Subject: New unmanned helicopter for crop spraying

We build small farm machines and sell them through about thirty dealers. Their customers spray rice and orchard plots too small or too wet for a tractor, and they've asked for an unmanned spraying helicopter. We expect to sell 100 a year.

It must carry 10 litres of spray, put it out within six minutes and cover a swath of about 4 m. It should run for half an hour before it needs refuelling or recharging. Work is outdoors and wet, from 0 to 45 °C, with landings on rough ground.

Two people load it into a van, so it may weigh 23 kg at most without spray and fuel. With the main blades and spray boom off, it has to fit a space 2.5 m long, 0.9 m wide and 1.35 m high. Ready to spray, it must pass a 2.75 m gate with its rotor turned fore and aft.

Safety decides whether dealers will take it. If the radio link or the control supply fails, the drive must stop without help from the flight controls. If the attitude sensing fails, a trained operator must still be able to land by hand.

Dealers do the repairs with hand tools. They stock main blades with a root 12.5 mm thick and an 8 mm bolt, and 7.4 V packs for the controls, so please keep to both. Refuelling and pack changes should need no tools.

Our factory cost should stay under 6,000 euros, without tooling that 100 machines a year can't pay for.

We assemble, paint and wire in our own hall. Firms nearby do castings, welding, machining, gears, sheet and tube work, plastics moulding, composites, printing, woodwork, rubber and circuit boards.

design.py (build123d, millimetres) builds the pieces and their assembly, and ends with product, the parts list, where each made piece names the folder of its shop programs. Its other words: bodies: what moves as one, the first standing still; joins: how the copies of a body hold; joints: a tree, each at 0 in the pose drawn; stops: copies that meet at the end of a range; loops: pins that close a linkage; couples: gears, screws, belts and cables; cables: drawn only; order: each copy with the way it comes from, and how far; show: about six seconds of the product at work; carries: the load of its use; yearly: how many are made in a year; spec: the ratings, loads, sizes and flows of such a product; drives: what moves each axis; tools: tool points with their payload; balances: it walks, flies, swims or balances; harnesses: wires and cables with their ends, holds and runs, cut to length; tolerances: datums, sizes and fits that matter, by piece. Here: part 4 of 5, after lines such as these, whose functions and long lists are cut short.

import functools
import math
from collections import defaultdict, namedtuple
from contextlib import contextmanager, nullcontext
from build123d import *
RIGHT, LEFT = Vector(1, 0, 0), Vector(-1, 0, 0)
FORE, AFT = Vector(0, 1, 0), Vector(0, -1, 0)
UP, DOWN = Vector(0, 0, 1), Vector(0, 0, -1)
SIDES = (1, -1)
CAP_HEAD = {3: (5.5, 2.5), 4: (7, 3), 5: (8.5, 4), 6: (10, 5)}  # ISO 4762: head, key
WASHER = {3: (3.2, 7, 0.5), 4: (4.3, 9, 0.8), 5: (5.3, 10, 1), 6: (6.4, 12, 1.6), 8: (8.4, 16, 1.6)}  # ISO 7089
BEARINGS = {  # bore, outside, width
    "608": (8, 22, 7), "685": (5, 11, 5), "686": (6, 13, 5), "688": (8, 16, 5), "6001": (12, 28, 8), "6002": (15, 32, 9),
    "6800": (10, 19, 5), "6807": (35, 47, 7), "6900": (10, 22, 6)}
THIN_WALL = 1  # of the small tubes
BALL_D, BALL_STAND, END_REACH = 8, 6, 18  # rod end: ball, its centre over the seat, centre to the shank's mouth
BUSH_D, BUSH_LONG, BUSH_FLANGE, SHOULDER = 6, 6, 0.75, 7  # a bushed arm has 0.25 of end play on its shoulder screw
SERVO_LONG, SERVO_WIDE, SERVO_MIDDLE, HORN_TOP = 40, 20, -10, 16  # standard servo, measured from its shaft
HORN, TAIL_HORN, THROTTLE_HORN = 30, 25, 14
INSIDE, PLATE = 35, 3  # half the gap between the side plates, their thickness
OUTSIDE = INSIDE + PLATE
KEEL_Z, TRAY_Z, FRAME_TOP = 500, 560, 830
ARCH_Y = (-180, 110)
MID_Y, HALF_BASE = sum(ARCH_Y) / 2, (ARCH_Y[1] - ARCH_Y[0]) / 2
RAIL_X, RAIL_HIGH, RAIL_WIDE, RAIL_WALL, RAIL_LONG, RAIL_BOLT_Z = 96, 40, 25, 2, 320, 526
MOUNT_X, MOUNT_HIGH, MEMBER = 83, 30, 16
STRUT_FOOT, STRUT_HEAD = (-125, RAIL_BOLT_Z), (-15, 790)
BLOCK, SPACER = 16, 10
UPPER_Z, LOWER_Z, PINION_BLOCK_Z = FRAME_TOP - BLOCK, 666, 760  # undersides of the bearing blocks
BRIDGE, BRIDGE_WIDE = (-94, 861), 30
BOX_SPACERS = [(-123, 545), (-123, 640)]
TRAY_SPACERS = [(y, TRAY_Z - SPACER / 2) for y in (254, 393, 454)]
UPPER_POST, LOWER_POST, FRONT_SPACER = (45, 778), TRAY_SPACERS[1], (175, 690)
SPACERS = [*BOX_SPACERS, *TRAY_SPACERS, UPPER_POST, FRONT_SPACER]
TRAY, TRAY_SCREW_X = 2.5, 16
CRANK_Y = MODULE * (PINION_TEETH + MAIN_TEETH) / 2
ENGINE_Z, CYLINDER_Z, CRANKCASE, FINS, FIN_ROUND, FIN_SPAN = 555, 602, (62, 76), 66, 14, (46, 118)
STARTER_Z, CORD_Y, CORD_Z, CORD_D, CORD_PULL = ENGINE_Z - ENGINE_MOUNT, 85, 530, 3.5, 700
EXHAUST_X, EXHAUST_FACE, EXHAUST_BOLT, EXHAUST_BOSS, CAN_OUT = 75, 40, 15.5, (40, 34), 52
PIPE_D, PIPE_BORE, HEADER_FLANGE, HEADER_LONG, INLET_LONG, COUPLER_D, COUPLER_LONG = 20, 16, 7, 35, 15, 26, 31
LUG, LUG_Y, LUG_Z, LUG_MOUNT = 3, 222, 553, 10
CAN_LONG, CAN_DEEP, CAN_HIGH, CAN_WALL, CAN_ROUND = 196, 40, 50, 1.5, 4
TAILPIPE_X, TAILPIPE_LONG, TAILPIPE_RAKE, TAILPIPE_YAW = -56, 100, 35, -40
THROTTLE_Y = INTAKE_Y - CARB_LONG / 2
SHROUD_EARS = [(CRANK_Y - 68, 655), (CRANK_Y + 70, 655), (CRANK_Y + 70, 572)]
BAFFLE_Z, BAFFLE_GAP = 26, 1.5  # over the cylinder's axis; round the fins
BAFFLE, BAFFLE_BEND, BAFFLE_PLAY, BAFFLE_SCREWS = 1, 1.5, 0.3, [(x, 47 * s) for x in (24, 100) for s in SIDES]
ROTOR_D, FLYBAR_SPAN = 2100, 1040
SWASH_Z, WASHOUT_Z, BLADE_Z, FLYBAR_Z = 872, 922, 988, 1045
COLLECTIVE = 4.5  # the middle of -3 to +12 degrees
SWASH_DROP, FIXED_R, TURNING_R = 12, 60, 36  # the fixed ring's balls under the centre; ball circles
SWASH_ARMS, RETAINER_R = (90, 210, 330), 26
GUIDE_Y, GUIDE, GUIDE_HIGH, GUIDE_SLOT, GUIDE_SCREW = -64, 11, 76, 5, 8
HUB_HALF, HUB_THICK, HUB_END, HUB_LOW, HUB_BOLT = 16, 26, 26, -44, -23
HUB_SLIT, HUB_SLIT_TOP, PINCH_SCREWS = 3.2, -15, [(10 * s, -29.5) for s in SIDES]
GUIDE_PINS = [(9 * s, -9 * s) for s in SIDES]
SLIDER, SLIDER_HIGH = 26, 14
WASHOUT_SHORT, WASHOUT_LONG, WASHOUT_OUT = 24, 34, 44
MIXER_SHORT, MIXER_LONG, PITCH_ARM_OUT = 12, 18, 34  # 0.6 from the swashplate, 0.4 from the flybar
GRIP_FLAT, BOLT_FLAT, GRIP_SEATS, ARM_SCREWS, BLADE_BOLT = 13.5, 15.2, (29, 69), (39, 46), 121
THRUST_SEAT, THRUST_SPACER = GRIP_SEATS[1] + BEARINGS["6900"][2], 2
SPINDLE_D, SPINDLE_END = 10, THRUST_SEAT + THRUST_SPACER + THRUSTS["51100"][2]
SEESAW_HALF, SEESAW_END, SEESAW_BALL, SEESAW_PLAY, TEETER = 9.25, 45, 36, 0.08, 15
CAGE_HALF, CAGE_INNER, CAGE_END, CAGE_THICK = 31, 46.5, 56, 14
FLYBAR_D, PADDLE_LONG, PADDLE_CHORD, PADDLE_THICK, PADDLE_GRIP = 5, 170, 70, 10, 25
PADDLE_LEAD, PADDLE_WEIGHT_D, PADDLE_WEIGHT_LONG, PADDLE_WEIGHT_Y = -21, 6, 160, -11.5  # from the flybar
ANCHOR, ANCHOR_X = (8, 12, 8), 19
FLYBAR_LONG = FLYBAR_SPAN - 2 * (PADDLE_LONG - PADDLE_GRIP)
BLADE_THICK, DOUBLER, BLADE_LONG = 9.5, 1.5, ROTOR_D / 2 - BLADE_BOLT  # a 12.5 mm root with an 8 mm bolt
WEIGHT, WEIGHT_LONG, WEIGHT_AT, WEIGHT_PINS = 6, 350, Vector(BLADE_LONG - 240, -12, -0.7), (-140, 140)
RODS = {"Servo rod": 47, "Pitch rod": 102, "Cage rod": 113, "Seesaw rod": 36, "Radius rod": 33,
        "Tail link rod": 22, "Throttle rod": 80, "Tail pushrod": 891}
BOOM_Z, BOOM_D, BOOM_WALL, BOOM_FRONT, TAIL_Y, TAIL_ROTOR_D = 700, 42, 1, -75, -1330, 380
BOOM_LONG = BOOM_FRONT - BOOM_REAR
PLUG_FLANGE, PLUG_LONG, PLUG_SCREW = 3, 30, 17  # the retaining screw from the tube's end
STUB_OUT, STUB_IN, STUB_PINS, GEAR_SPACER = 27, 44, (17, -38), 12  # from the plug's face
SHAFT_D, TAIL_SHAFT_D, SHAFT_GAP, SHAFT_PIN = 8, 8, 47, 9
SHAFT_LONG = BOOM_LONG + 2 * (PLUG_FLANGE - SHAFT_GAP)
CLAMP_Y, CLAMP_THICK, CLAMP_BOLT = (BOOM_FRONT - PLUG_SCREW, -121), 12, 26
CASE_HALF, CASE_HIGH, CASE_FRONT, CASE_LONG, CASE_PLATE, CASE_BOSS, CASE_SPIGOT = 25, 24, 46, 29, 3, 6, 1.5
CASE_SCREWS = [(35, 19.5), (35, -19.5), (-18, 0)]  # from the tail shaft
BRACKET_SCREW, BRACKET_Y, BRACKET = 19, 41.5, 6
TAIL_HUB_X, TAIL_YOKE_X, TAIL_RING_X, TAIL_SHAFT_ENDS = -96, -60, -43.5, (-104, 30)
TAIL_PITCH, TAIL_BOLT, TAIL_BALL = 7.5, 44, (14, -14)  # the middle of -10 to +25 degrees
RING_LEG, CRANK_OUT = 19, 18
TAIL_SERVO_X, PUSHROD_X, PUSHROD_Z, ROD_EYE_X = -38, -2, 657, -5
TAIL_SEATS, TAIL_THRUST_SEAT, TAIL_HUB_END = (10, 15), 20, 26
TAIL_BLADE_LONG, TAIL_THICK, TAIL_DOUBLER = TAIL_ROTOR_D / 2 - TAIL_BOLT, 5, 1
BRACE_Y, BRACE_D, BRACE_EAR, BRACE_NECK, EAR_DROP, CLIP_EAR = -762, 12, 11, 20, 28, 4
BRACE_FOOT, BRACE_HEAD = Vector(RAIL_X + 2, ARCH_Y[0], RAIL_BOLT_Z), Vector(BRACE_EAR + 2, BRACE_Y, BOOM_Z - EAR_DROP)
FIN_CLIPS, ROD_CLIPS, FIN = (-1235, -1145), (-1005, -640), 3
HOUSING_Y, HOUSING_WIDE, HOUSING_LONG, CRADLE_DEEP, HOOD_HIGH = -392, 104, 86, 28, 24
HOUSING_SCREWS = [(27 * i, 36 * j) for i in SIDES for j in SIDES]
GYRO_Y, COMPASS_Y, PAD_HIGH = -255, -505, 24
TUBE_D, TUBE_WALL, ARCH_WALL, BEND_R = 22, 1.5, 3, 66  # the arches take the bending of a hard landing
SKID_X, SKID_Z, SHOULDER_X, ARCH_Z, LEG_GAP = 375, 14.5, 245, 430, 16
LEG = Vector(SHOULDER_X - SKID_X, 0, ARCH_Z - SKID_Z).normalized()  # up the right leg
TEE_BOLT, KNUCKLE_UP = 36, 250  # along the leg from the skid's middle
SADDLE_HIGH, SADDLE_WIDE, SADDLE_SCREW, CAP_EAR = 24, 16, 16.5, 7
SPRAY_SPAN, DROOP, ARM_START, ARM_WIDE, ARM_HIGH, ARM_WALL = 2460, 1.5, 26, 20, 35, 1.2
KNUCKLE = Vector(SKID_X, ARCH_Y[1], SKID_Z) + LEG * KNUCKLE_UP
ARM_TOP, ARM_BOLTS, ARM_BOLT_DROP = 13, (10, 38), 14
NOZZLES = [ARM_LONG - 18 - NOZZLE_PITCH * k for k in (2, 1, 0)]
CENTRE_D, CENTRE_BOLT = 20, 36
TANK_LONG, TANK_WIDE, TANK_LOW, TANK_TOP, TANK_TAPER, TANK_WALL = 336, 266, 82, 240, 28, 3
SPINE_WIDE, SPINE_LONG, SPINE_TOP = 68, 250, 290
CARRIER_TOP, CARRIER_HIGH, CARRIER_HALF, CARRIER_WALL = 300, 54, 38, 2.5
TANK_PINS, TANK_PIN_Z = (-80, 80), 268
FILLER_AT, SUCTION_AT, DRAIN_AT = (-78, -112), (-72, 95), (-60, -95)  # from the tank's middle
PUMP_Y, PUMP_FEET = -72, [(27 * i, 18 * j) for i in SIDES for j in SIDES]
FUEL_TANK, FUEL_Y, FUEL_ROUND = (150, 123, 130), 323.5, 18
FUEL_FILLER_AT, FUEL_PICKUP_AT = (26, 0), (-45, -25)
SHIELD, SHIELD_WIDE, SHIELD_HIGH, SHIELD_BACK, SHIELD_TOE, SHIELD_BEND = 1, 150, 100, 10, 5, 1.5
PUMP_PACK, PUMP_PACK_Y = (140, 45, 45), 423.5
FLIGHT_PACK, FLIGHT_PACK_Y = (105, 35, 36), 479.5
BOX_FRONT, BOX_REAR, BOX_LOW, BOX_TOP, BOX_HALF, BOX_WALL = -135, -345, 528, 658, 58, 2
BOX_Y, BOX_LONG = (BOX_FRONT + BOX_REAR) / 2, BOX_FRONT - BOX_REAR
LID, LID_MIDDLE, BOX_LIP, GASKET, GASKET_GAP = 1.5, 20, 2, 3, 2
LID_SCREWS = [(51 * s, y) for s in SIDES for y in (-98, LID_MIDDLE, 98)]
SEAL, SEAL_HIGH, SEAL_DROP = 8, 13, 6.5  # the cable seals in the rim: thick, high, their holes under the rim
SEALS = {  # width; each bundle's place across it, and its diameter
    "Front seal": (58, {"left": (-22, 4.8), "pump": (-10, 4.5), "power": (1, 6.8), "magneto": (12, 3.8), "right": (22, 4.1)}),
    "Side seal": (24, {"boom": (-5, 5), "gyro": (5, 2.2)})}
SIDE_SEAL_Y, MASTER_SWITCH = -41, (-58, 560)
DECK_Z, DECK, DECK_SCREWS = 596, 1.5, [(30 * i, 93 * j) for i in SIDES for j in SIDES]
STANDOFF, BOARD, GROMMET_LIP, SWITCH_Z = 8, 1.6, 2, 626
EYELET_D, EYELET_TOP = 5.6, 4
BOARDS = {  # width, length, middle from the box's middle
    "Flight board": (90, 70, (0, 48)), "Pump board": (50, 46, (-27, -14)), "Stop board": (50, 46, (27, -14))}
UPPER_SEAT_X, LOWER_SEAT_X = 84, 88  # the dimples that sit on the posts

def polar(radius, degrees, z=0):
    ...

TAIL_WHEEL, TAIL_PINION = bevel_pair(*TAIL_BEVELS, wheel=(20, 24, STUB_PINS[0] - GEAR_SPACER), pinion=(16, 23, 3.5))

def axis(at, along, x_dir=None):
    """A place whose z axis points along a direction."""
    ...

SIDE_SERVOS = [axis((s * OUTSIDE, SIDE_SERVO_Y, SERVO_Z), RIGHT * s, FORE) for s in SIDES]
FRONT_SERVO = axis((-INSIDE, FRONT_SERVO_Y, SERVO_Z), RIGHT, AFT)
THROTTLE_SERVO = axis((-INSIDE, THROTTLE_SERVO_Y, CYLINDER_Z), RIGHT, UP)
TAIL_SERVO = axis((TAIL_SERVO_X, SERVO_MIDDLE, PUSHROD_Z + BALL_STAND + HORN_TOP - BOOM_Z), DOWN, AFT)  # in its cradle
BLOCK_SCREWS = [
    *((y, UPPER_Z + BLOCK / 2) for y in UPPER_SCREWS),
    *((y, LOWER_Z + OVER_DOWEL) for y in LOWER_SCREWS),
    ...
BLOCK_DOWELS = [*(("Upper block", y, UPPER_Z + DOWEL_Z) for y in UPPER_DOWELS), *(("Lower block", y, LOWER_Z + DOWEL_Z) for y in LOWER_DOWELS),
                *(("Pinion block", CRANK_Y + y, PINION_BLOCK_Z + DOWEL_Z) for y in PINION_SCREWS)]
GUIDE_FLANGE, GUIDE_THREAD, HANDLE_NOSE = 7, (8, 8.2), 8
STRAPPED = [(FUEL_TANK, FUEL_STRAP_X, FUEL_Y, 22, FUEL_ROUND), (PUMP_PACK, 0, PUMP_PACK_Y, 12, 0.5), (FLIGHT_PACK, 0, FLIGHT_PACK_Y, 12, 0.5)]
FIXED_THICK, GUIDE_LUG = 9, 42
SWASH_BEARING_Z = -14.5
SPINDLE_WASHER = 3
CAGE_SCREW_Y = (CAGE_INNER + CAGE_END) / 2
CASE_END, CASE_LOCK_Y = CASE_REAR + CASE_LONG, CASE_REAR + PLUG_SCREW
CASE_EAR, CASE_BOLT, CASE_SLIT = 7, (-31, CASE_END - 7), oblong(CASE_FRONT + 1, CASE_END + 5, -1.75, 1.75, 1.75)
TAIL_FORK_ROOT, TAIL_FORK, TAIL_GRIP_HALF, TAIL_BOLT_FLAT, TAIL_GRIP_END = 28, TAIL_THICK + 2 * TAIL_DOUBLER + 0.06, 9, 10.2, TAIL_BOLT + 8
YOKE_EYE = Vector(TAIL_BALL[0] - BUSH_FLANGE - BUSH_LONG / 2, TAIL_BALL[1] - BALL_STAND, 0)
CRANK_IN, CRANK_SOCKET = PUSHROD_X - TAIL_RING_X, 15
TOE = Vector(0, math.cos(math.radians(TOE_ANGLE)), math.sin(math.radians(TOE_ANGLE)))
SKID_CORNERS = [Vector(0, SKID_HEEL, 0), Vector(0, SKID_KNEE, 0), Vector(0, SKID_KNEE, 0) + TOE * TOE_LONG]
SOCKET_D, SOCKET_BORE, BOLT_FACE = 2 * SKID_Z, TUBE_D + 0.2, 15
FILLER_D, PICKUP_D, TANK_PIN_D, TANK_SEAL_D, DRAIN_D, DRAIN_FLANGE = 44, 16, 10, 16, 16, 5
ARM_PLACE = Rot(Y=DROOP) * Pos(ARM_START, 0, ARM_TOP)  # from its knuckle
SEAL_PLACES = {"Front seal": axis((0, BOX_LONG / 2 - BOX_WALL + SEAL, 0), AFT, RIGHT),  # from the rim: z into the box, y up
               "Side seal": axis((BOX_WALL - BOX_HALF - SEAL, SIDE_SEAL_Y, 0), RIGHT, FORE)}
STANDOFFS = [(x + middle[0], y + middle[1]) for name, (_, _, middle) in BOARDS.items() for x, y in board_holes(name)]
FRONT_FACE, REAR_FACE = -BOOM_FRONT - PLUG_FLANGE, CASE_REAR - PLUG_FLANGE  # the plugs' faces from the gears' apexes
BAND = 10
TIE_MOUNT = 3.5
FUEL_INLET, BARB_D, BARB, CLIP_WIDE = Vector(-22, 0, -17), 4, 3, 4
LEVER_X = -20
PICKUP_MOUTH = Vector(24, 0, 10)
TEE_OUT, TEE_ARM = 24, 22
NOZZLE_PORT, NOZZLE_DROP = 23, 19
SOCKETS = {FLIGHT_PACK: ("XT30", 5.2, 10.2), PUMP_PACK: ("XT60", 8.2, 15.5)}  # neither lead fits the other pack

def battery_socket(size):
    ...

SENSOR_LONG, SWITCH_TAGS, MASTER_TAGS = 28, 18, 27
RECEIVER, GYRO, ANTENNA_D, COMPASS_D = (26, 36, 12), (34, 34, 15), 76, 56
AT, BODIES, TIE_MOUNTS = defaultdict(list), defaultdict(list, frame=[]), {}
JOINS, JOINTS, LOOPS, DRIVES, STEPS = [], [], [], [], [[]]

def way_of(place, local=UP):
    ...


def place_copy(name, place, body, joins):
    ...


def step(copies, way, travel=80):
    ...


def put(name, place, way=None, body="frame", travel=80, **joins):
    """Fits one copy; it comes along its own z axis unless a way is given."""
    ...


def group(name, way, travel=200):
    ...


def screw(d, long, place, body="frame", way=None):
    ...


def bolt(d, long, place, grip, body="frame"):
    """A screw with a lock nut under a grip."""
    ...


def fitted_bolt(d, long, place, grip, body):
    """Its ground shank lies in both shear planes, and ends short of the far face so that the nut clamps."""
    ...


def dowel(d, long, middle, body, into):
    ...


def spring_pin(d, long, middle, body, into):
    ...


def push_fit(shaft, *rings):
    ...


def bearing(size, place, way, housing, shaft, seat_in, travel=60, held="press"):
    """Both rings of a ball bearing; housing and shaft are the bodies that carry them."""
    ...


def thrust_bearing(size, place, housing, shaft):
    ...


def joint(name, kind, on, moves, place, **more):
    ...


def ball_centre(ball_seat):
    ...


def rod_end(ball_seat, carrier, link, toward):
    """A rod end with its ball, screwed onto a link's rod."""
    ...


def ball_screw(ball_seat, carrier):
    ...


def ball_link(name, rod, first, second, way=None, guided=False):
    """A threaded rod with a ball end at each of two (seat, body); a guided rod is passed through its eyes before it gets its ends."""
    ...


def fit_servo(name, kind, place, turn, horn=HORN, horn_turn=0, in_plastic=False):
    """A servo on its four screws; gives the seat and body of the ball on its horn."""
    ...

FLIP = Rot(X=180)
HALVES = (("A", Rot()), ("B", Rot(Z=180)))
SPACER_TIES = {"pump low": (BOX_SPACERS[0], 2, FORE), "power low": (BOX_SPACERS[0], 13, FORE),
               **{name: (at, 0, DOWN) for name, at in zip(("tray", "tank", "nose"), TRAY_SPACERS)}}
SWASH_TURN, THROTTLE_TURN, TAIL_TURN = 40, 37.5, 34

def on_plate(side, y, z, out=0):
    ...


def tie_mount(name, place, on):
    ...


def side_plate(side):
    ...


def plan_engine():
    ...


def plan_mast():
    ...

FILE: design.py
def plan_frame():
    """The machinery goes onto the left plate, and the right plate closes it. Gives the three swash servos' horns."""
    side_plate(-1)
    throttle = fit_servo("throttle servo", "Throttle", THROTTLE_SERVO, THROTTLE_TURN, THROTTLE_HORN)
    front = fit_servo("front servo", "Swash", FRONT_SERVO, SWASH_TURN)
    switch = axis((-INSIDE, *MASTER_SWITCH), LEFT, FORE)
    put("Master switch", switch, RIGHT, travel=40)
    put("Master switch nut", switch * Pos(0, 0, PLATE), travel=30)
    plan_engine()
    plan_mast()
    lever = axis((LEVER_X, THROTTLE_Y, CYLINDER_Z + THROTTLE_HORN), LEFT)
    ball_link("throttle link", "Throttle rod", throttle, (lever, "throttle"), UP)
    members = [put("Cross member", Pos(0, y, KEEL_Z), DOWN) for y in ARCH_Y]
    tie_mount("keel", axis((0, ARCH_Y[1], KEEL_Z - 6), UP, FORE), members[1])
    for y in CLAMP_Y:
        put("Boom clamp", Pos(0, y, BOOM_Z), RIGHT)
    put("Top bridge", Pos(0, *BRIDGE), RIGHT)
    spacers = {at: put("Frame spacer", Pos(0, *at), RIGHT) for at in SPACERS}
    for name, (at, x, face) in SPACER_TIES.items():
        tie_mount(name, axis(Vector(x, *at) + face * SPACER / 2, face, face.cross(RIGHT)), spacers[at])
    for side in (-1, 1):
        if side > 0:
            side_plate(side)
        for block, y, z in BLOCK_DOWELS:  # the engine, which hangs on its pilot bearing, is screwed fast after these
            dowel(3, 10, on_plate(side, y, z, -5), "frame", f"{block}-1")
        for y, z in (*BLOCK_SCREWS, *(at for at in SPACERS if at not in (*BOX_SPACERS, UPPER_POST, LOWER_POST))):
            screw(4, 12, on_plate(side, y, z))
    right, left = (fit_servo(f"{name} servo", "Swash", place, SWASH_TURN) for name, place in zip(("right", "left"), SIDE_SERVOS))
    cylinders = Pos(0, CRANK_Y, CYLINDER_Z)
    for side, hand in zip(SIDES, ("Right", "Left")):
        with group(f"{hand.lower()} shroud", RIGHT * side, 160):
            put(f"{hand} shroud", cylinders)
            put(f"{hand} baffle", cylinders, DOWN)
            for x, y in BAFFLE_SCREWS:
                put("Tapping screw", cylinders * Pos(side * x, y, BAFFLE_Z - BAFFLE) * FLIP, travel=15)
        for y, z in SHROUD_EARS:
            screw(3, 6, on_plate(side, y, z, 3))
    for side in SIDES:
        put("Upper canopy post", on_plate(side, *UPPER_POST))
        put("Lower canopy post", on_plate(side, *LOWER_POST))
        put("Strut post", on_plate(side, *STRUT_HEAD))
        put("Lock nut M4", on_plate(side, *STRUT_HEAD, -PLATE) * FLIP, travel=10)
    return front, left, right

def plan_silencer():
    """The thin gaskets under the headers, like the carburettor's, come with the engine and are left off"""
    can, couplers = Pos(0, CRANK_Y + EXHAUST_FACE + CAN_OUT, CYLINDER_Z), []
    for s in SIDES:
        port = axis((s * EXHAUST_X, CRANK_Y + EXHAUST_FACE, CYLINDER_Z), FORE, RIGHT)
        header = put("Exhaust header", port, travel=40)
        for k in SIDES:
            put("Washer M4", port * Pos(k * EXHAUST_BOLT, 0, HEADER_FLANGE), travel=40)
            screw(4, 16, port * Pos(k * EXHAUST_BOLT, 0, HEADER_FLANGE + WASHER[4][2]))
        sleeve = port * Pos(0, 0, CAN_OUT - 2 - COUPLER_LONG)
        couplers.append(put("Exhaust coupler", sleeve, travel=40, press=header))
        for z in (2, COUPLER_LONG - 2 - BAND):
            put("Coupler clamp", sleeve * Pos(0, 0, z) * Rot(Z=90), travel=40, clamp=couplers[-1])
    with group("silencer", {"path": [[0, INLET_LONG + 1, 0], [0, 0, 20], [0, 70, 0], [0, 0, 400]]}):  # TIG welded
        shell = put("Silencer can", can)
        for s, coupler in zip(SIDES, couplers):
            put("Silencer end", can * axis((s * CAN_LONG / 2, CAN_DEEP / 2, 0), RIGHT * s, FORE), weld=shell)
            put("Silencer inlet", can * axis((s * EXHAUST_X, 0, 0), AFT), weld=shell, press=coupler)
            put("Silencer lug", axis((s * (INSIDE - LUG_MOUNT - LUG / 2) - LUG / 2, LUG_Y, LUG_Z), RIGHT, FORE), DOWN, weld=shell)
        put("Tailpipe", can * Pos(TAILPIPE_X, CAN_DEEP / 2, -CAN_HIGH / 2) * Rot(Z=TAILPIPE_YAW) * Rot(X=180 - TAILPIPE_RAKE), weld=shell)
        for s in SIDES:
            mount = on_plate(s, LUG_Y, LUG_Z, -PLATE - LUG_MOUNT)
            put("Silencer mount", mount, travel=12)
            put("Mount nut, all metal", mount * Pos(0, 0, -LUG) * FLIP, travel=10)
    for s in SIDES:
        screw(4, 8, on_plate(s, LUG_Y, LUG_Z))


def saddle(place, arch):
    """A saddle and its cap, drawn together round an arch."""
    put("Saddle", place, travel=14, clamp=arch)
    put("Saddle cap", place, -way_of(place), travel=14, clamp=arch)
    for s in SIDES:
        screw(4, 16, place * Pos(0, s * SADDLE_SCREW, -CAP_EAR) * FLIP)


def plan_landing_gear():
    with group("landing gear", DOWN):
        for y in ARCH_Y:
            arch = put("Landing arch", Pos(0, y, ARCH_Z))
            saddle(Pos(0, y, ARCH_Z) * FLIP, arch)
            for s in SIDES:
                saddle(Pos(s * MOUNT_X, y, ARCH_Z), arch)
                put("Rubber mount", Pos(s * MOUNT_X, y, ARCH_Z + SADDLE_HIGH))
        for s, (name, turn) in zip(SIDES, HALVES):
            knuckle, down_leg = Pos(s * KNUCKLE.X, KNUCKLE.Y, KNUCKLE.Z) * turn, way_of(turn, -LEG)
            put("Boom knuckle", knuckle, down_leg, travel=300)
            bolt(4, 35, knuckle * axis(FORE * BOLT_FACE * s, FORE * s), 2 * BOLT_FACE)
            runner = Pos(s * SKID_X, 0, SKID_Z)
            with group(f"skid {name}", down_leg):
                skid = put("Skid", runner)
                for y in reversed(ARCH_Y):
                    put("Skid tee", runner * Pos(0, y, 0) * turn, AFT, travel=400)
                    bolt(4, 35, runner * axis((s * BOLT_FACE, y, 0), RIGHT * s), 2 * BOLT_FACE)
                for end, way in ((SKID_CORNERS[0], AFT), (SKID_CORNERS[-1], TOE)):
                    put("Skid plug", runner * axis(end, way), press=skid)
            for y in ARCH_Y:
                out = FORE * math.copysign(1, y)
                bolt(4, 35, runner * axis(FORE * y - down_leg * TEE_BOLT + out * BOLT_FACE, out), 2 * BOLT_FACE)
    for s in SIDES:
        put("Side rail", Pos(s * RAIL_X, MID_Y, KEEL_Z) * Rot(Z=90 + 90 * s), RIGHT * s)
        for y in ARCH_Y:
            screw(6, 25, Pos(s * MOUNT_X, y, KEEL_Z + RAIL_WALL))
        foot, head = (Vector(s * RAIL_X, *end) for end in (STRUT_FOOT, STRUT_HEAD))
        out = RIGHT * s * THIN_WALL
        put("Frame strut", axis(foot, out, head - foot))
        bolt(4, 12, axis(foot + 2 * out, out), 2 * THIN_WALL + RAIL_WALL)
        screw(4, 10, axis(head + 2 * out, out))
    guide = axis((-RAIL_X, CORD_Y, CORD_Z), LEFT, FORE)
    put("Cord guide", guide, travel=15)
    put("Guide nut, thread lock", guide * Pos(0, 0, -RAIL_WALL) * FLIP, travel=12)
    handle = guide * Pos(0, 0, GUIDE_FLANGE)
    put("Starter handle", handle, body="starter handle")  # knotted onto the cord, whose spring draws it back into the guide
    joint("starter pull", "slide", "frame", "starter handle", handle, range=[0, CORD_PULL], comes_out=True, holds_by="hand")


def boom_plug(name, face, gear, apex, boom):
    """A plug with its stub shaft, bevel gear and the coupler whose slot takes the drive shaft's pin."""
    out = way_of(face)
    with group(name, out):
        plug = put("Boom plug", face, glue=boom)  # with a retaining compound that lets go when warmed
        first = bearing("688", face * Pos(0, 0, -BEARINGS["688"][2]), out, "frame", name, plug)
        stub = put("Stub shaft", face, body=name)  # a sleeve through the empty second seat backs the ring
        second = bearing("688", face * Pos(0, 0, -PLUG_LONG), -out, "frame", name, plug)  # pressed on both rings at once
        push_fit(stub, first, second)
        put("Gear spacer", face, body=name)
        put(gear, face * Pos(0, 0, apex) * FLIP, out, name)
        put("Shaft coupler", face, -out, name)
        for z, long in zip(STUB_PINS, (20, 16)):
            spring_pin(3, long, face * axis((0, 0, z), RIGHT), name, stub)
    joint(name, "hinge", "frame", name, axis((face * Pos(0, 0, -PLUG_LONG / 2)).position, FORE))
    LOOPS.append({"between": [name, "tail drive"], "type": "slot", "at": (face * Pos(6, 0, -SHAFT_GAP - SHAFT_PIN)).position, "along": FORE, "axis": UP})


def clip_turn(y):
    """Turns a clip round the boom until its eye lies on the pushrod."""
    rear, front, drop = TAIL_Y + CRANK_OUT, HOUSING_Y + SERVO_MIDDLE, BOOM_Z - PUSHROD_Z
    x = PUSHROD_X + (TAIL_SERVO_X + TAIL_HORN - PUSHROD_X) * (y - rear) / (front - rear) - 2  # half the rod's side travel
    return Rot(Y=math.degrees(math.asin(ROD_EYE_X / drop) - math.asin(x / drop)) * (y in ROD_CLIPS))


def plan_boom():
    tube = axis((0, BOOM_FRONT, BOOM_Z), AFT, DOWN)
    with group("boom", AFT):
        boom = put("Tail boom", tube)
        rings = [("Sensor mount", GYRO_Y), ("Sensor mount", COMPASS_Y), ("Brace clamp", BRACE_Y), *(("Boom clip", y) for y in FIN_CLIPS + ROD_CLIPS)]
        for name, y in sorted(rings, key=lambda ring: -ring[1]):
            put(name, Pos(0, y, BOOM_Z) * clip_turn(y), AFT, travel=BOOM_LONG, clamp=boom)
        for y in (GYRO_Y, COMPASS_Y, *ROD_CLIPS):
            bolt(3, 12, Pos(0, y, BOOM_Z) * clip_turn(y) * axis((CLIP_EAR, 0, -EAR_DROP), RIGHT), 2 * CLIP_EAR)
        start = tube * Pos(0, 0, SHAFT_GAP - PLUG_FLANGE)
        with group("drive shaft", AFT, BOOM_LONG):
            shaft = put("Drive shaft", start, body="tail drive")
            for k in (1, 2, 3):
                place = start * Pos(0, 0, SHAFT_LONG * k / 4)
                with group(f"shaft bearing {k}", AFT, SHAFT_LONG):
                    holder = put("Bearing holder", place, press=boom)
                    push_fit(shaft, bearing("688", place, AFT, "frame", "tail drive", holder, held="glue"))
            for z in (SHAFT_PIN, SHAFT_LONG - SHAFT_PIN):
                spring_pin(3, 16, start * axis((0, 0, z), RIGHT), "tail drive", shaft)
        boom_plug("take-off", axis((0, -FRONT_FACE, BOOM_Z), FORE, DOWN), "Take-off pinion", FRONT_FACE, boom)
        boom_plug("tail input", axis((0, TAIL_Y + REAR_FACE, BOOM_Z), AFT, DOWN), "Tail bevel wheel", REAR_FACE, boom)
    screw(3, 20, Pos(0, CLAMP_Y[0], BOOM_Z - CLAMP_BOLT - 5) * FLIP)
    for k, y in enumerate(CLAMP_Y, 1):
        bolt(4, 85, on_plate(1, y, BOOM_Z + CLAMP_BOLT), 2 * OUTSIDE)
        JOINS.append([f"Boom clamp-{k}", boom, "clamp"])
    joint("tail drive", "hinge", "frame", "tail drive", axis((0, BOOM_FRONT - BOOM_LONG / 2, BOOM_Z), FORE))
    return boom


def pivot(place, carrier, body):
    """The shoulder screw on which a bushed arm turns."""
    put("Shoulder screw", place, body=carrier, travel=13)
    joint(body, "hinge", carrier, body, place * Pos(0, 0, 4))


def radius_link(name, rod, eye, carrier, ball, ball_carrier):
    """A link that hinges on a pin at the eye and has a ball at its other end: it passes on a push, and drives sideways too."""
    hinge = (eye * Pos(0, 0, BUSH_FLANGE + BUSH_LONG / 2)).position
    along = (ball_centre(ball) - hinge).normalized()
    with group(name, way_of(eye)):
        put("Pivot bush", eye, -way_of(eye), name, press=put("Radius arm", axis(hinge, way_of(eye), along), body=name))
        put(rod, axis((hinge + ball_centre(ball) - along * RODS[rod]) / 2, along), body=name)
        rod_end(ball, ball_carrier, name, -along)
    pivot(eye, carrier, name)
    LOOPS.append({"between": [name, ball_carrier], "type": "ball", "at": ball_centre(ball)})


def plan_tail(boom):
    case = Pos(0, TAIL_Y, BOOM_Z)
    shaft_place = case * axis((0, 0, 0), RIGHT, FORE)

    def along_shaft(x):
        """z along the thrust, x along a blade."""
        return shaft_place * axis((0, 0, x), DOWN, FORE)

    put("Tail case", case, AFT, clamp=boom)
    screw(3, 12, case * Pos(0, CASE_LOCK_Y, -CASE_HIGH) * FLIP)
    bolt(3, 20, case * Pos(*CASE_BOLT, CASE_EAR), 2 * CASE_EAR)
    put("Crank bracket", case * Pos(0, 0, -CASE_HIGH - BRACKET), DOWN)
    for s in SIDES:
        screw(3, 12, case * Pos(s * BRACKET_SCREW, BRACKET_Y, -CASE_HIGH - BRACKET) * FLIP)
    with group("tail shaft", RIGHT):
        shaft = put("Tail shaft", shaft_place, body="tail rotor")
        put("Tail bevel pinion", shaft_place, body="tail rotor")
        spring_pin(3, 16, shaft_place * axis((0, 0, TAIL_PINION.pin_z), RIGHT), "tail rotor", shaft)
        put("Pinion shim", shaft_place * Pos(0, 0, TAIL_PINION.back), body="tail rotor")
        put("Tail spacer", shaft_place * Pos(0, 0, -CASE_HALF), LEFT, "tail rotor", 130)
    for s, (name, _) in zip(SIDES, HALVES):
        side = case * axis((s * CASE_HALF, 0, 0), RIGHT * s, FORE)
        with group(f"tail plate {name}", RIGHT * s):
            plate = put("Tail plate", side)
            push_fit(shaft, bearing("688", side, LEFT * s, "frame", "tail rotor", plate))
        for y, z in CASE_SCREWS:
            screw(3, 8, case * axis((s * (CASE_HALF + CASE_PLATE), y, z), RIGHT * s))
    joint("tail rotor", "hinge", "frame", "tail rotor", shaft_place)

    slider, yoke, hub = (along_shaft(x) for x in (TAIL_RING_X, TAIL_YOKE_X, TAIL_HUB_X))
    ball_seat = case * Pos(TAIL_RING_X, 0, -RING_LEG) * FLIP
    grip_balls = [(hub * turn * Rot(X=-TAIL_PITCH) * axis((*TAIL_BALL, 0), AFT), f"tail blade {name}") for name, turn in HALVES]
    joint("pitch slider", "slide", "tail rotor", "pitch slider", slider)  # its two hinged links keep it from turning on the shaft
    with group("pitch slider", LEFT):
        ring = put("Pitch ring", case * axis((TAIL_RING_X, 0, 0), LEFT, AFT), body="pitch ring")
        inner = bearing("6800", slider * Pos(0, 0, -2.5), LEFT, "pitch ring", "pitch slider", ring)
        put("Pitch snap ring", case * axis((TAIL_RING_X - BEARINGS["6800"][2] / 2, 0, 0), LEFT, AFT), body="pitch ring", snap=ring)
        sleeve = put("Pitch sleeve", slider, RIGHT, "pitch slider")
        push_fit(sleeve, inner)
        put("Pitch yoke", yoke, body="pitch slider", press=sleeve)
        put("Pitch ball", ball_seat, body="pitch ring")
        ball_screw(ball_seat, "pitch ring")
    joint("pitch ring", "hinge", "pitch slider", "pitch ring", slider)
    with group("tail rotor", LEFT):
        centre = put("Tail hub", hub, body="tail rotor")
        for name, turn in HALVES:
            body, grip = f"tail blade {name}", hub * turn * Rot(X=-TAIL_PITCH)
            spindle, out = hub * turn * axis((0, 0, 0), RIGHT), way_of(grip, RIGHT)
            with group(f"tail grip {name}", out):
                holder = put("Tail grip", grip, body=body)
                for r in TAIL_SEATS:
                    push_fit(centre, bearing("686", spindle * Pos(0, 0, r), out, body, "tail rotor", holder))
                put("Tail thrust spacer", spindle * Pos(0, 0, TAIL_THRUST_SEAT), body=body)
                thrust_bearing("F6-14", spindle * Pos(0, 0, TAIL_THRUST_SEAT + 1), body, "tail rotor")
            put("Washer M4", spindle * Pos(0, 0, TAIL_HUB_END), body="tail rotor")
            screw(4, 10, spindle * Pos(0, 0, TAIL_HUB_END + WASHER[4][2]), "tail rotor")
            with group(body, out):
                blade = put("Tail blade", grip * Pos(TAIL_BOLT, 0, 0), body=body)
                put("Tail root bush", grip * Pos(TAIL_BOLT, 0, 0), body=body, glue=blade)
                for z, way in ((TAIL_THICK / 2, UP), (-TAIL_THICK / 2 - TAIL_DOUBLER, DOWN)):
                    put("Tail doubler", grip * Pos(TAIL_BOLT, 0, z), way_of(grip, way), body, glue=blade)
            fitted_bolt(5, 20, grip * Pos(TAIL_BOLT, 0, TAIL_BOLT_FLAT), 2 * TAIL_BOLT_FLAT, body)
            joint(f"tail pitch {name}", "hinge", "tail rotor", body, spindle * Pos(0, 0, 15))
    spring_pin(3, 16, hub * axis((0, 0, 0), FORE), "tail rotor", shaft)
    for (name, turn), ball in zip(HALVES, grip_balls):
        radius_link(f"tail link {name}", "Tail link rod", yoke * turn * axis(YOKE_EYE, RIGHT), "pitch slider", *ball)
        ball_screw(*ball)

    crank_seat = case * Pos(TAIL_RING_X, CRANK_OUT, -CASE_HIGH - BRACKET)
    crank = crank_seat * Pos(0, 0, -BUSH_FLANGE - BUSH_LONG)
    with group("bellcrank", DOWN):
        put("Pivot bush", crank_seat * FLIP, UP, "bellcrank", press=put("Bellcrank", crank, body="bellcrank"))
    pivot(crank_seat * FLIP, "frame", "bellcrank")
    LOOPS.append({"between": ["bellcrank", "pitch ring"], "type": "slot", "at": ball_centre(ball_seat), "along": UP, "axis": RIGHT})

    housing = Pos(0, HOUSING_Y, BOOM_Z)
    with group("tail servo", {"path": [[0, 0, -23], [-130, 0, 0]]}):
        put("Servo cradle", housing, clamp=boom)
        horn = fit_servo("tail servo", "Tail", housing * TAIL_SERVO, TAIL_TURN, TAIL_HORN, horn_turn=-90, in_plastic=True)
    hood = put("Antenna hood", housing, travel=30)
    for x, y in HOUSING_SCREWS:
        put("Tapping screw", housing * Pos(x, y, -4.5) * FLIP, travel=40)
    ball_link("pushrod", "Tail pushrod", horn, (crank * Pos(CRANK_IN, 0, 0) * FLIP, "bellcrank"), guided=True)
    put("Satellite antenna", housing * Pos(0, 0, HOOD_HIGH), glue=hood)  # the three sensors sit on foam tape
    tie_mount("hood", housing * axis((-HOUSING_WIDE / 2, 0, 11), LEFT, FORE), hood)
    put("Tail gyro", Pos(0, GYRO_Y, BOOM_Z + PAD_HIGH), glue="Sensor mount-1")
    put("Compass", Pos(0, COMPASS_Y, BOOM_Z + PAD_HIGH), glue="Sensor mount-2")
    put("Tail fin", case * axis((CLIP_EAR, 0, 0), RIGHT, FORE))
    for y in FIN_CLIPS:
        bolt(3, 16, axis((CLIP_EAR + FIN, y, BOOM_Z - EAR_DROP), RIGHT), 2 * CLIP_EAR + FIN)
    for s, (name, _) in zip(SIDES, HALVES):
        foot, head = (Vector(s * end.X, end.Y, end.Z) for end in (BRACE_FOOT, BRACE_HEAD))
        along = (head - foot).normalized()
        with group(f"brace {name}", RIGHT * s):
            brace = put("Boom brace", axis(foot + along * BRACE_NECK, along))
            for end, inward, out in ((foot, along, RIGHT * s), (head, -along, LEFT * s)):
                put("Brace end", axis(end, inward, out - inward * out.dot(inward)), -inward, glue=brace)
        bolt(4, 12, axis(foot + RIGHT * 2 * s, RIGHT * s), 4 + RAIL_WALL)
    bolt(4, 35, axis(BRACE_HEAD + RIGHT * 2, RIGHT), 2 * BRACE_HEAD.X + 4)


def plan_swashplate(horns):
    centre, fixed = Pos(0, 0, SWASH_Z), Pos(0, 0, SWASH_Z - SWASH_DROP)
    guide, guide_ball = axis((0, GUIDE_Y, UPPER_Z + BLOCK / 2), AFT, RIGHT), fixed * axis((0, GUIDE_Y - GUIDE / 2, 0), AFT)
    put("Swash guide", guide, UP)
    for s in SIDES:
        screw(3, 20, guide * Pos(s * GUIDE_SCREW, 0, GUIDE))
    with group("swashplate", UP):
        ring = put("Fixed ring", fixed, body="fixed ring")
        dowel(4, 45, fixed * axis((0, 10 - GUIDE_LUG - 22.5, 0), AFT), "fixed ring", ring)
        put("Guide ball", guide_ball, body="guide ball")
        inner = bearing("6807", centre * Pos(0, 0, SWASH_BEARING_Z), UP, "fixed ring", "turning ring", ring)
        for angle in SWASH_ARMS:
            retainer = fixed * Pos(polar(RETAINER_R, angle, FIXED_THICK / 2))
            put("Washer M3", retainer, body="fixed ring")
            put("Retaining screw, thread lock", retainer * Pos(0, 0, WASHER[3][2]), body="fixed ring")
        turning = put("Turning ring", centre, body="turning ring")
        push_fit(turning, inner)
        put("Snap ring", centre * Pos(0, 0, SWASH_BEARING_Z) * FLIP, body="turning ring", snap=turning)
        sphere = place_copy("Swash ball", centre, "swash ball", {})
        step([place_copy("Swash ball race", centre, "turning ring", {"press": turning}), sphere], UP)
        put("Swash liner", centre, body="swash ball", press=sphere)
    joint("collective", "slide", "rotor", "swash ball", centre)
    joint("cyclic", "ball", "swash ball", "turning ring", centre)
    joint("swash bearing", "hinge", "turning ring", "fixed ring", fixed)
    joint("guide ball", "slide", "fixed ring", "guide ball", guide_ball)
    LOOPS.append({"between": ["frame", "guide ball"], "type": "slot", "at": guide_ball.position, "along": UP, "axis": FORE})
    for horn, angle in zip(horns, SWASH_ARMS):
        ball = fixed * axis(polar(FIXED_R - BALL_STAND, angle), polar(1, angle))
        ball_link(horn[1].replace("horn", "link"), "Servo rod", horn, (ball, "fixed ring"))

    slider = Pos(0, 0, WASHOUT_Z)
    swash_balls = [centre * turn * axis((BALL_STAND - TURNING_R, 0, 0), LEFT) for _, turn in HALVES]
    with group("washout", UP):
        put("Washout slider", slider, body="washout")
        joint("washout", "slide", "rotor", "washout", slider)
        for (name, turn), ball in zip(HALVES, swash_balls):
            arm, half = f"washout arm {name}", slider * turn
            middle, eye = half * axis((0, SLIDER / 2, 0), FORE), half * axis((-WASHOUT_SHORT, 4, 0), AFT)
            with group(arm, way_of(middle)):
                put("Pivot bush", middle, -way_of(middle), arm, 8, press=put("Washout arm", half, body=arm))
                radius_link(f"radius link {name}", "Radius rod", eye, arm, ball, "turning ring")
            pivot(middle, "washout", arm)
    for ball in swash_balls:
        ball_screw(ball, "turning ring")


def plan_head():
    hub, bar = Pos(0, 0, BLADE_Z), Pos(0, 0, FLYBAR_Z)
    mixers = [hub * turn * Rot(X=-COLLECTIVE) * axis((0, -PITCH_ARM_OUT, 0), AFT, LEFT) for _, turn in HALVES]
    with group("rotor head", UP):
        block = put("Rotor hub", hub, body="rotor")
        for x, y in GUIDE_PINS:
            dowel(3, 40, hub * axis((x, y, HUB_LOW - 10), DOWN), "rotor", block)
        spindle = put("Spindle", hub * axis((0, 0, 0), RIGHT), body="rotor", travel=110)  # it rocks a little in its dampers
        for (name, turn), mixer in zip(HALVES, mixers):
            body, grip, shaft = f"blade {name}", hub * turn * Rot(X=-COLLECTIVE), hub * turn * axis((0, 0, 0), RIGHT)
            out = way_of(shaft)
            put("Head damper", shaft * Pos(0, 0, HUB_END - 10), body="rotor", press=block)
            put("Damper shim", shaft * Pos(0, 0, HUB_END), body="rotor")
            with group(f"grip {name}", out):
                holder = put("Blade grip", grip, body=body)
                for r, way in zip(GRIP_SEATS, (-out, out)):
                    push_fit(spindle, bearing("6900", shaft * Pos(0, 0, r), way, body, "rotor", holder, 80))
                put("Thrust spacer", shaft * Pos(0, 0, THRUST_SEAT), body=body)
                thrust_bearing("51100", shaft * Pos(0, 0, THRUST_SEAT + THRUST_SPACER), body, "rotor")
            put("Spindle washer", shaft * Pos(0, 0, SPINDLE_END), body="rotor")
            screw(6, 16, shaft * Pos(0, 0, SPINDLE_END + SPINDLE_WASHER), "rotor")
            put("Pitch arm", grip, way_of(mixer), body)
            for x in ARM_SCREWS:
                screw(3, 12, grip * axis((x, -GRIP_FLAT - 6, 0), AFT), body)
            joint(f"blade pitch {name}", "hinge", "rotor", body, shaft * Pos(0, 0, 42))
            with group(f"mixer {name}", way_of(mixer)):
                arm = put("Mixing arm", mixer * Pos(0, 0, BUSH_FLANGE), body=f"mixer {name}")
                put("Pivot bush", mixer, -way_of(mixer), f"mixer {name}", press=arm)
            pivot(mixer, body, f"mixer {name}")
        for s in SIDES:
            put("Pivot bush", bar * axis((s * (SEESAW_HALF + SEESAW_PLAY), 0, 0), RIGHT * s), {"path": [[-7.5 * s, 0, 0], [0, 0, 30]]}, "rotor", press=block)
        with group("seesaw", UP):
            seesaw = put("Seesaw", bar, body="seesaw")
            ends = [bar * axis((0, s * SEESAW_END, 0), FORE * s) for s in SIDES]
            rings = [bearing("685", end * Pos(0, 0, -5), way_of(end), "seesaw", "flybar", seesaw) for end in ends]
        for s in SIDES:
            put("Shoulder screw", bar * axis((s * SEESAW_HALF, 0, 0), RIGHT * s), body="seesaw", travel=13)
    fitted_bolt(6, 30, hub * axis((HUB_HALF, 0, HUB_BOLT), RIGHT), 2 * HUB_HALF, "rotor")
    for y, z in PINCH_SCREWS:
        screw(3, 25, hub * axis((HUB_HALF, y, z), RIGHT), "rotor")
    JOINS.append([block, "Mast-1", "clamp"])
    joint("teeter", "hinge", "rotor", "seesaw", bar * axis((0, 0, 0), RIGHT), range=[-TEETER, TEETER], holds_by="load")
    joint("feather", "hinge", "seesaw", "flybar", bar * axis((0, 0, 0), FORE))
    for (name, turn), mixer in zip(HALVES, mixers):
        face = mixer * Pos(0, 0, BUSH_FLANGE + BUSH_LONG)
        ball_link(f"seesaw link {name}", "Seesaw rod", (face * Pos(MIXER_LONG, 0, 0), f"mixer {name}"),
                  (bar * turn * axis((-SEESAW_HALF, -SEESAW_BALL, 0), LEFT), "seesaw"), DOWN + way_of(face) * 0.3)
        ball_link(f"pitch link {name}", "Pitch rod", (face * Pos(-MIXER_SHORT, 0, 0), f"mixer {name}"),
                  (turn * axis((0, BALL_STAND - TURNING_R, SWASH_Z), AFT), "turning ring"), way_of(turn, RIGHT) + way_of(face) * 0.3)
    put("Flybar cage", bar, body="flybar")
    for end in ends:
        put("Flybar spacer", end, UP, "flybar")
    flybar = put("Flybar", bar * axis((0, -FLYBAR_LONG / 2, 0), FORE), body="flybar", travel=FLYBAR_LONG)
    push_fit(flybar, *rings)
    for s, (name, turn) in zip(SIDES, HALVES):
        for way in (UP, DOWN):
            put("Set screw, thread lock", bar * axis(FORE * s * CAGE_SCREW_Y + way * (FLYBAR_D / 2 + 5), way), body="flybar", travel=10)
        put("Paddle nut", bar * axis(FORE * s * (FLYBAR_SPAN / 2 - PADDLE_LONG), AFT * s), FORE * s, "flybar")
        root = bar * Rot(Z=90 * s) * Pos(FLYBAR_SPAN / 2 - PADDLE_LONG, 0, 0)
        with group(f"paddle {name}", FORE * s, 40):
            paddle = put("Paddle", root, body="flybar")
            put("Paddle anchor", root * Pos(ANCHOR_X, 0, 0), DOWN, "flybar", 15, glue=paddle)
            put("Paddle weight", root * axis((0, PADDLE_WEIGHT_Y, 0), RIGHT), AFT * s, "flybar", PADDLE_LONG, glue=paddle)
        ball_link(f"cage link {name}", "Cage rod", (turn * axis((WASHOUT_LONG, WASHOUT_OUT, WASHOUT_Z), FORE), f"washout arm {name}"),
                  (bar * turn * axis((CAGE_HALF, 0, 0), RIGHT), "flybar"))


def plan_nose():
    tray = Pos(0, 0, TRAY_Z + TRAY)
    put("Nose tray", Pos(0, FUEL_Y, TRAY_Z))
    put("Heat shield", tray * Pos(0, TRAY_SPACERS[0][0], 0))
    for (y, _), over in zip(TRAY_SPACERS, (SHIELD, 0, 0)):
        for s in SIDES:
            screw(4, 10, tray * Pos(s * TRAY_SCREW_X, y, over))
    with group("fuel tank", UP):
        fit_tank("Fuel tank", tray * Pos(0, FUEL_Y, FUEL_TANK[2]), FUEL_FILLER_AT, "Fuel pickup", Pos(*FUEL_PICKUP_AT) * Rot(Z=180))
    put("Pump battery", tray * Pos(0, PUMP_PACK_Y, 0))
    put("Flight battery", tray * Pos(0, FLIGHT_PACK_Y, 0))
    for (_, x, y, *_), name, held in zip(STRAPPED, ("Tank", "Pump battery", "Flight battery"), ("Fuel tank", "Pump battery", "Flight battery")):
        put(f"{name} strap", tray * Pos(x, y, 0), {"in_place": "wound"}, tie=f"{held}-1")  # closed by hook and loop
    for name, mouth, out in (("Fuel pickup", PICKUP_MOUTH, RIGHT), ("Carburettor", FUEL_INLET, LEFT)):  # the hose's wall under each clip is left off
        put("Fuel hose clip", AT[name][0] * axis(mouth - out * BARB, -out, FORE), {"in_place": "opened"}, clamp=f"{name}-1")


def fit_tank(name, place, filler_at, pickup_name, pickup_place):
    """A tank with its spin-welded neck and pickup; the cap's gasket and the pickup's mesh are left off"""
    shell = put(name, place)
    put("Filler neck", place * Pos(*filler_at), weld=shell)
    put(pickup_name, place * pickup_place, travel=160, weld=shell)
    put("Filler cap", place * Pos(*filler_at))
    return shell


def plan_avionics():
    rim, deck = Pos(0, BOX_Y, BOX_TOP), Pos(0, BOX_Y, DECK_Z)
    with group("avionics", AFT, 40):
        box = put("Avionics box", rim)
        with group("deck", UP):
            plate = put("Avionics deck", deck)
            for x, y in STANDOFFS:
                put("Standoff", deck * Pos(x, y, 0), DOWN, press=plate)
            for x, y in DECK_SCREWS:
                put("Grommet", deck * Pos(x, y, 0), snap=plate)
            for name, (_, _, middle) in BOARDS.items():
                put(name, deck * Pos(*middle, STANDOFF))
            for x, y in STANDOFFS:
                screw(3, 6, deck * Pos(x, y, STANDOFF + BOARD))
            for name, x, y in (("Receiver", -34, -66), ("Stop receiver", 34, -66)):
                put(name, deck * Pos(x, y, DECK), glue=plate)  # on foam tape
        for x, y in DECK_SCREWS:
            put("Grommet eyelet", deck * Pos(x, y, 0), travel=15)
            put("Tapping screw", deck * Pos(x, y, EYELET_TOP), travel=15)
        tie_mount("box", rim * axis((BOX_WALL - BOX_HALF, -5, -16), RIGHT, FORE), box)
        for name, place in SEAL_PLACES.items():
            put(name, rim * place, UP, travel=20, glue=box)
        panel = axis((0, BOX_REAR, SWITCH_Z), AFT, RIGHT)
        put("Stop switch", panel, FORE, travel=25)
        put("Switch nut", panel, travel=20)
    for s in SIDES:
        for y, z in BOX_SPACERS:
            screw(4, 16, on_plate(s, y, z, 4))


def plan_spray_system():
    carrier = Pos(0, MID_Y, CARRIER_TOP)
    for y in ARCH_Y:
        put("Tank hanger", Pos(0, y, CARRIER_TOP), DOWN)
    with group("carrier", DOWN):
        put("Tank carrier", carrier)
        put("Spray pump", Pos(0, PUMP_Y, CARRIER_TOP))
        for x, y in PUMP_FEET:
            bolt(4, 12, Pos(x, PUMP_Y + y, CARRIER_TOP + 3), 3 + CARRIER_WALL)
    for y in ARCH_Y:
        under = Pos(0, y, CARRIER_TOP - CARRIER_WALL) * FLIP
        put("Washer M6", under)
        screw(6, 120, under * Pos(0, 0, WASHER[6][2]))
    middle = Pos(0, KNUCKLE.Y, KNUCKLE.Z)
    with group("centre tube", DOWN):
        put("Centre tube", middle * axis((0, 0, 0), RIGHT, FORE))
        put("Hose tee", middle * Pos(0, CENTRE_D / 2, 0), FORE)
        inside = math.sqrt((CENTRE_D / 2 - THIN_WALL) ** 2 - (CAP_HEAD[4][0] / 2) ** 2)
        put("Screw M4x10, thread lock", middle * axis(FORE * inside, AFT))
    for s, (name, _), knuckle in zip(SIDES, HALVES, AT["Boom knuckle"]):
        bolt(4, 35, knuckle * axis((-CENTRE_BOLT, BOLT_FACE * s, 0), FORE * s), 2 * BOLT_FACE)
        arm = knuckle * ARM_PLACE
        with group(f"spray arm {name}", way_of(arm, RIGHT)):
            put("Spray arm", arm)
            for x, kind in zip(NOZZLES, ("Spray nozzle", "Spray nozzle", "End nozzle")):
                put(kind, arm * Pos(x, 0, -ARM_WALL), way_of(arm, DOWN))
                screw(4, 10, arm * Pos(x, 0, 0))
        for x in ARM_BOLTS:
            bolt(4, 25, arm * axis((x, s * ARM_WIDE / 2, -ARM_BOLT_DROP), FORE * s), ARM_WIDE)
    with group("spray tank", DOWN):
        shell = fit_tank("Spray tank", Pos(0, MID_Y, TANK_TOP), FILLER_AT, "Suction strainer", Pos(*SUCTION_AT) * Rot(Z=-90))
        drain = Pos(0, MID_Y, TANK_LOW) * Pos(*DRAIN_AT) * FLIP
        put("Drain bush", drain, weld=shell)
        put("Drain plug", drain * Pos(0, 0, DRAIN_FLANGE))
        for y in TANK_PINS:
            seals = [put("Tank seal", axis((s * SPINE_WIDE / 2, MID_Y + y, TANK_PIN_Z), RIGHT * s), travel=10, snap=shell) for s in SIDES]
            pin = put("Tank pin", axis((0, MID_Y + y, TANK_PIN_Z), RIGHT))
            JOINS.extend([pin, seal, "press"] for seal in seals)
    for s in SIDES:
        for y in TANK_PINS:
            screw(4, 12, axis((s * CARRIER_HALF, MID_Y + y, TANK_PIN_Z), RIGHT * s))

def plan_covers_and_blades():
    rim = Pos(0, BOX_Y, BOX_TOP)
    with group("lid", {"path": [[0, 0, GASKET_GAP + 0.5], [130, 0, 0]]}):
        put("Lid gasket", rim, DOWN, glue=put("Box lid", rim * Pos(0, 0, GASKET_GAP)))
    for x, y in LID_SCREWS:
        put("Tapping screw", rim * Pos(x, y, GASKET_GAP + LID), travel=15)
    seats = [axis((s * x, y, z), RIGHT * s) for s in SIDES for (y, z), x in ((UPPER_POST, UPPER_SEAT_X), (LOWER_POST, LOWER_SEAT_X))]
    with group("canopy", FORE, 560):
        right = put("Right canopy", Pos(0, 0, KEEL_Z))
        left = put("Left canopy", Pos(0, 0, KEEL_Z), LEFT, glue=right)  # the tape bonded inside the seam is left off
        for place, half in zip(seats, (right, right, left, left)):
            put("Grommet eyelet", place, press=put("Grommet", place, snap=half))
    for place in seats:
        put("Thumb screw", place * Pos(0, 0, EYELET_TOP), travel=15)  # the canopy comes off by hand, for fuel and packs
    for name, turn in HALVES:
        body, root = f"blade {name}", Pos(0, 0, BLADE_Z) * turn * Rot(X=-COLLECTIVE) * Pos(BLADE_BOLT, 0, 0)
        with group(body, way_of(root, RIGHT)):
            blade = put("Main blade", root, body=body)
            put("Blade weight", root * Pos(WEIGHT_AT), way_of(root, DOWN), body, glue=blade)
            for x in WEIGHT_PINS:
                put("Dowel 3x20", root * axis(WEIGHT_AT + (x, 11, 0), AFT), body=body, travel=25, glue=blade)
            put("Root bush", root, body=body, glue=blade)
            for z, way in ((BLADE_THICK / 2, UP), (-BLADE_THICK / 2 - DOUBLER, DOWN)):
                put("Root doubler", root * Pos(0, 0, z), way_of(root, way), body, glue=blade)
        fitted_bolt(8, 30, root * Pos(0, 0, BOLT_FLAT), 2 * BOLT_FLAT, body)  # blades lag and fold on their bolts against friction


swash_horns = plan_frame()
plan_landing_gear()
plan_silencer()
plan_avionics()
plan_tail(plan_boom())
plan_swashplate(swash_horns)
plan_head()
plan_nose()
plan_spray_system()
plan_covers_and_blades()


# ================================================================ wiring and hoses
# The master switch on the left side plate breaks the plus of both packs.
# 7.4 V, flight battery (XT30), 6 A (12 A peak): flight board J1, which measures it; its servo rail feeds J2 throttle, J3 front, J4 left,
#   J5 right and J6 tail servo, each with its own driver and potentiometer. Flight hangs on this rail, so it has the pack's protection and no fuse.
# 5 V, regulator U4, 0.2 A: J7 rotor speed sensor, J8 GNSS, J9 compass, J10 tail gyro, J11 receiver.
# 11.1 V, pump battery (XT60), 3 A behind a 5 A fuse: pump board J1; Q1 switches the pump on J2, commanded from the flight board's J12.
# 7.4 V, flight board J13, 0.1 A behind a 0.5 A fuse: stop board J1 and its own 5 V regulator; the stop switch on J2 and the stop receiver
#   on J3 hold relay K1 in, and when either lets go, or the controls lose their supply, it shorts the magneto on J4. The fan turns with the crank.
def plug(board, ref):
    return {"board": f"{board} board-1", "ref": ref, "keyed": "numbered sleeve and length"}


def end_of(name, at, out, by="lead", k=1, **more):
    return {"on": f"{name}-{k}", "by": by, "at": (AT[name][k - 1] * Pos(at)).position, "out": way_of(AT[name][k - 1], out), **more}


def tie(copy, at, along):
    return {"tie": copy, "at": at, "along": along}


def on_mount(name, d):
    copy, place = TIE_MOUNTS[name]
    return tie(copy, (place * Pos(0, 0, TIE_MOUNT + d / 2 + 0.1)).position, way_of(place, RIGHT))


def in_seal(name, bundle):
    place = AT[name][0] * Pos(SEALS[name][1][bundle][0], -SEAL_DROP, SEAL / 2)
    return {"by": f"{name}-1", "at": place.position, "along": way_of(place)}


PIN_COLOURS = ("black", "red", "white", "yellow")


def wires(first, second, size, amps, *nets, colours=PIN_COLOURS):
    """Pin to pin; the first two carry the current."""
    return [[net, f"{first}.{pin}", f"{second}.{pin}", f"{size} silicone {colour}", amps if pin < 3 else 0.01]
            for pin, (net, colour) in enumerate(zip(nets, colours), 1)]


def servo_wires(name, amps=1.3):
    return wires(f"{name}_plug", name, "AWG22", amps, "GND", "VBAT", name.upper())


def sensor_wires(name, *signals):
    return wires(f"{name}_plug", name, "AWG26", 0.05, "GND", "+5V", *signals)


def jumper(name, first, second, way, size, amps, *nets, after="@avionics", colours=PIN_COLOURS, **holds):
    return {"name": name, "after": after, "ends": {"a": first, "b": second}, "holds": holds,
            "runs": [{"via": ["a", *way, "b"], "cover": "twisted"}], "wires": wires("a", "b", size, amps, *nets, colours=colours)}


def hose(name, first, second, way, kind="PU hose 8x5.5", d=8, after="@spray tank", **holds):
    return {"name": name, "after": after, "ends": {"a": first, "b": second}, "holds": holds, "runs": [["a", *way, "b"]],
            "cables": [{"kind": f"black {kind}", "d": d, "from": "a", "to": "b"}]}


def battery(name, size):
    return end_of(f"{name} battery", battery_socket(size), UP, SOCKETS[size][0], row=FORE)


def boom_hoses(s, side, k):
    """From the tee past the leg to the first nozzle, and on inside the arm."""
    def port(name, copy, way):
        return end_of(name, way * NOZZLE_PORT + DOWN * NOZZLE_DROP, way, "fitting", copy)

    leg = KNUCKLE - LEG * 42 + FORE * (TUBE_D / 2 + 4.1)
    return [hose(f"{side} feed hose", end_of("Hose tee", (s * TEE_ARM, TEE_OUT, 0), RIGHT * s, "fitting"), port("Spray nozzle", 2 * k - 1, LEFT),
                 [306, (s * 200, 134, 208), "leg", 176, (s * 385, 112, 214)], leg=tie("Landing arch-2", (s * leg.X, leg.Y, leg.Z), RIGHT)),
            hose(f"{side} middle hose", port("Spray nozzle", 2 * k - 1, RIGHT), port("Spray nozzle", 2 * k, LEFT), [310]),
            hose(f"{side} outer hose", port("Spray nozzle", 2 * k, RIGHT), port("End nozzle", k, LEFT), [320, (s * 1035, KNUCKLE.Y, 196)])]


SERVO_LEAD = (SERVO_MIDDLE + SERVO_LONG / 2, 0, -23)
HARNESSES = [
    {"name": "Left servo loom", "after": "@avionics",
     "ends": {"front": end_of("Swash servo", SERVO_LEAD, RIGHT), "left": end_of("Swash servo", SERVO_LEAD, RIGHT, k=3),
              "throttle": end_of("Throttle servo", SERVO_LEAD, RIGHT),
              "throttle_plug": plug("Flight", "J2"), "front_plug": plug("Flight", "J3"), "left_plug": plug("Flight", "J4")},
     "holds": {"high": on_mount("left high", 5), "drop": on_mount("left drop", 5), "seal": in_seal("Front seal", "left")},
     "runs": [{"via": ["front", 150, (-56, 45, 794), (-36, 17, 788), (-24, -10, 778), "high"], "cover": "twisted"},
              {"via": ["left", 70, (-17, -30, 790), (-24, -28, 779), "high"], "cover": "twisted"},
              ["high", 65, "drop", 115, (-26, -106.5, 675), (-22, -118, 653), "seal"],
              {"via": ["throttle", 150, (-56, -70, 648), (-36, -64, 661), (-22, -85, 654), "seal"], "cover": "twisted"},
              ["seal", 60, "throttle_plug"], ["seal", 60, "front_plug"], ["seal", 60, "left_plug"]],
     "wires": [*servo_wires("front"), *servo_wires("left"), *servo_wires("throttle", 0.3)]},
    {"name": "Right servo loom", "after": "@avionics",
     "ends": {"right": end_of("Swash servo", SERVO_LEAD, RIGHT, k=2), "speed": end_of("Speed sensor", (0, 0, SENSOR_LONG), UP),
              "right_plug": plug("Flight", "J5"), "speed_plug": plug("Flight", "J7")},
     "holds": {"high": on_mount("right high", 4.2), "drop": on_mount("right drop", 4.2), "seal": in_seal("Front seal", "right")},
     "runs": [{"via": ["speed", 150, (23, 62, 798), (26, 20, 788), "high"], "cover": "twisted"},
              {"via": ["right", 72, (17, -30, 790), (24, -28, 779), "high"], "cover": "twisted"},
              ["high", 65, "drop", 115, (26, -106.5, 675), (22, -118, 653), "seal"], ["seal", 60, "right_plug"], ["seal", 60, "speed_plug"]],
     "wires": [*servo_wires("right"), *sensor_wires("speed", "SPEED")]},
    {"name": "Boom loom", "after": "@avionics",
     "ends": {"tail": end_of("Tail servo", (SERVO_MIDDLE - SERVO_LONG / 2, 0, -25), LEFT, after="@tail servo"),
              "gyro": end_of("Tail gyro", (-GYRO[0] / 2, 0, 5), LEFT, after="Compass-1"),
              "gnss": end_of("Satellite antenna", (0, ANTENNA_D / 2, 4), FORE, after="Compass-1"),
              "compass": end_of("Compass", (0, COMPASS_D / 2, 4), FORE, after="Compass-1"),
              "tail_plug": plug("Flight", "J6"), "gnss_plug": plug("Flight", "J8"), "compass_plug": plug("Flight", "J9"), "gyro_plug": plug("Flight", "J10")},
     "holds": {"hood": {**on_mount("hood", 2.8), "after": "Compass-1"}, "wall": on_mount("box", 5.7),
               "seal": in_seal("Side seal", "boom"), "gyro_seal": in_seal("Side seal", "gyro"),
               "boom": {**tie("Tail boom-1", (-BOOM_D / 2 - 2.7, -315, BOOM_Z), FORE), "after": "Compass-1"}},
     "runs": [{"via": ["compass", 125, (-52, -445, 716), "hood", 100, (-54, -342, 708), "boom"], "cover": "twisted"},
              {"via": ["gnss", 68, (-14, -340, 726), (-25, -332, 708), "boom"], "cover": "twisted"}, {"via": ["tail", 65, "boom"], "cover": "twisted"},
              ["boom", 150, (-50, -296, 692), (-88, -300, 664), (-96, -294, 640), (-80, -287, 642), "seal", 60, (-40, -272, 648), "wall"],  # with a drip loop
              {"via": ["gyro", 150, (-48, -260, 706), (-80, -262, 664), (-86, -268, 642), (-74, -275, 645), "gyro_seal"], "cover": "twisted"},
              ["gyro_seal", 45, (-46, -266, 649), "wall"],
              ["wall", 80, "tail_plug"], ["wall", 70, "gnss_plug"], ["wall", 65, "compass_plug"], ["wall", 55, "gyro_plug"]],
     "wires": [*servo_wires("tail", 0.8), *sensor_wires("gyro", "RATE"), *sensor_wires("gnss", "GNSS_TX", "GNSS_RX"), *sensor_wires("compass", "SCL", "SDA")]},
    {"name": "Battery loom", "after": "@avionics",
     "ends": {"flight": {**battery("Flight", FLIGHT_PACK), "after": "Flight battery strap-1"}, "flight_plug": plug("Flight", "J1"),
              "pump": {**battery("Pump", PUMP_PACK), "after": "Flight battery strap-1"}, "pump_plug": plug("Pump", "J1"),
              "switch": end_of("Master switch", (0, 0, -MASTER_TAGS), DOWN, "solder", row=FORE, pitch=7)},
     "holds": {**{name.split()[-1]: on_mount(name, 7) for name in ("nose", "tank", "tray", "keel", "power low")}, "seal": in_seal("Front seal", "power")},
     "runs": [["flight", 215, (-28, 495, 632), (-4, 520, 580), (0, 500, 545), "nose"],
              ["pump", 285, (-46, 440, 644), (0, 495, 625), (6, 520, 580), (2, 500, 545), "nose"],
              {"via": ["nose", 62, "tank", 142, "tray", 158, (0, 165, 508), "keel", 255, (10, -85, 510), "low", 135, (6, -106, 636), "seal"], "cover": "braid"},
              {"via": ["switch", 110, (14, -62, 545), (16, -95, 522), "low"], "cover": "braid"}, ["seal", 50, "flight_plug"], ["seal", 130, "pump_plug"]],
     "wires": [wire for pack, size, amps, plus, tag in (("flight", "AWG16", 6, "VBAT", 1), ("pump", "AWG18", 3, "+12V", 3)) for wire in (
         ["GND", f"{pack}_plug.1", f"{pack}.1", f"{size} silicone black", amps], [plus, f"{pack}_plug.2", f"switch.{tag}", f"{size} silicone red", amps],
         [f"{pack.upper()}_PACK", f"switch.{tag + 1}", f"{pack}.2", f"{size} silicone red", amps])]},
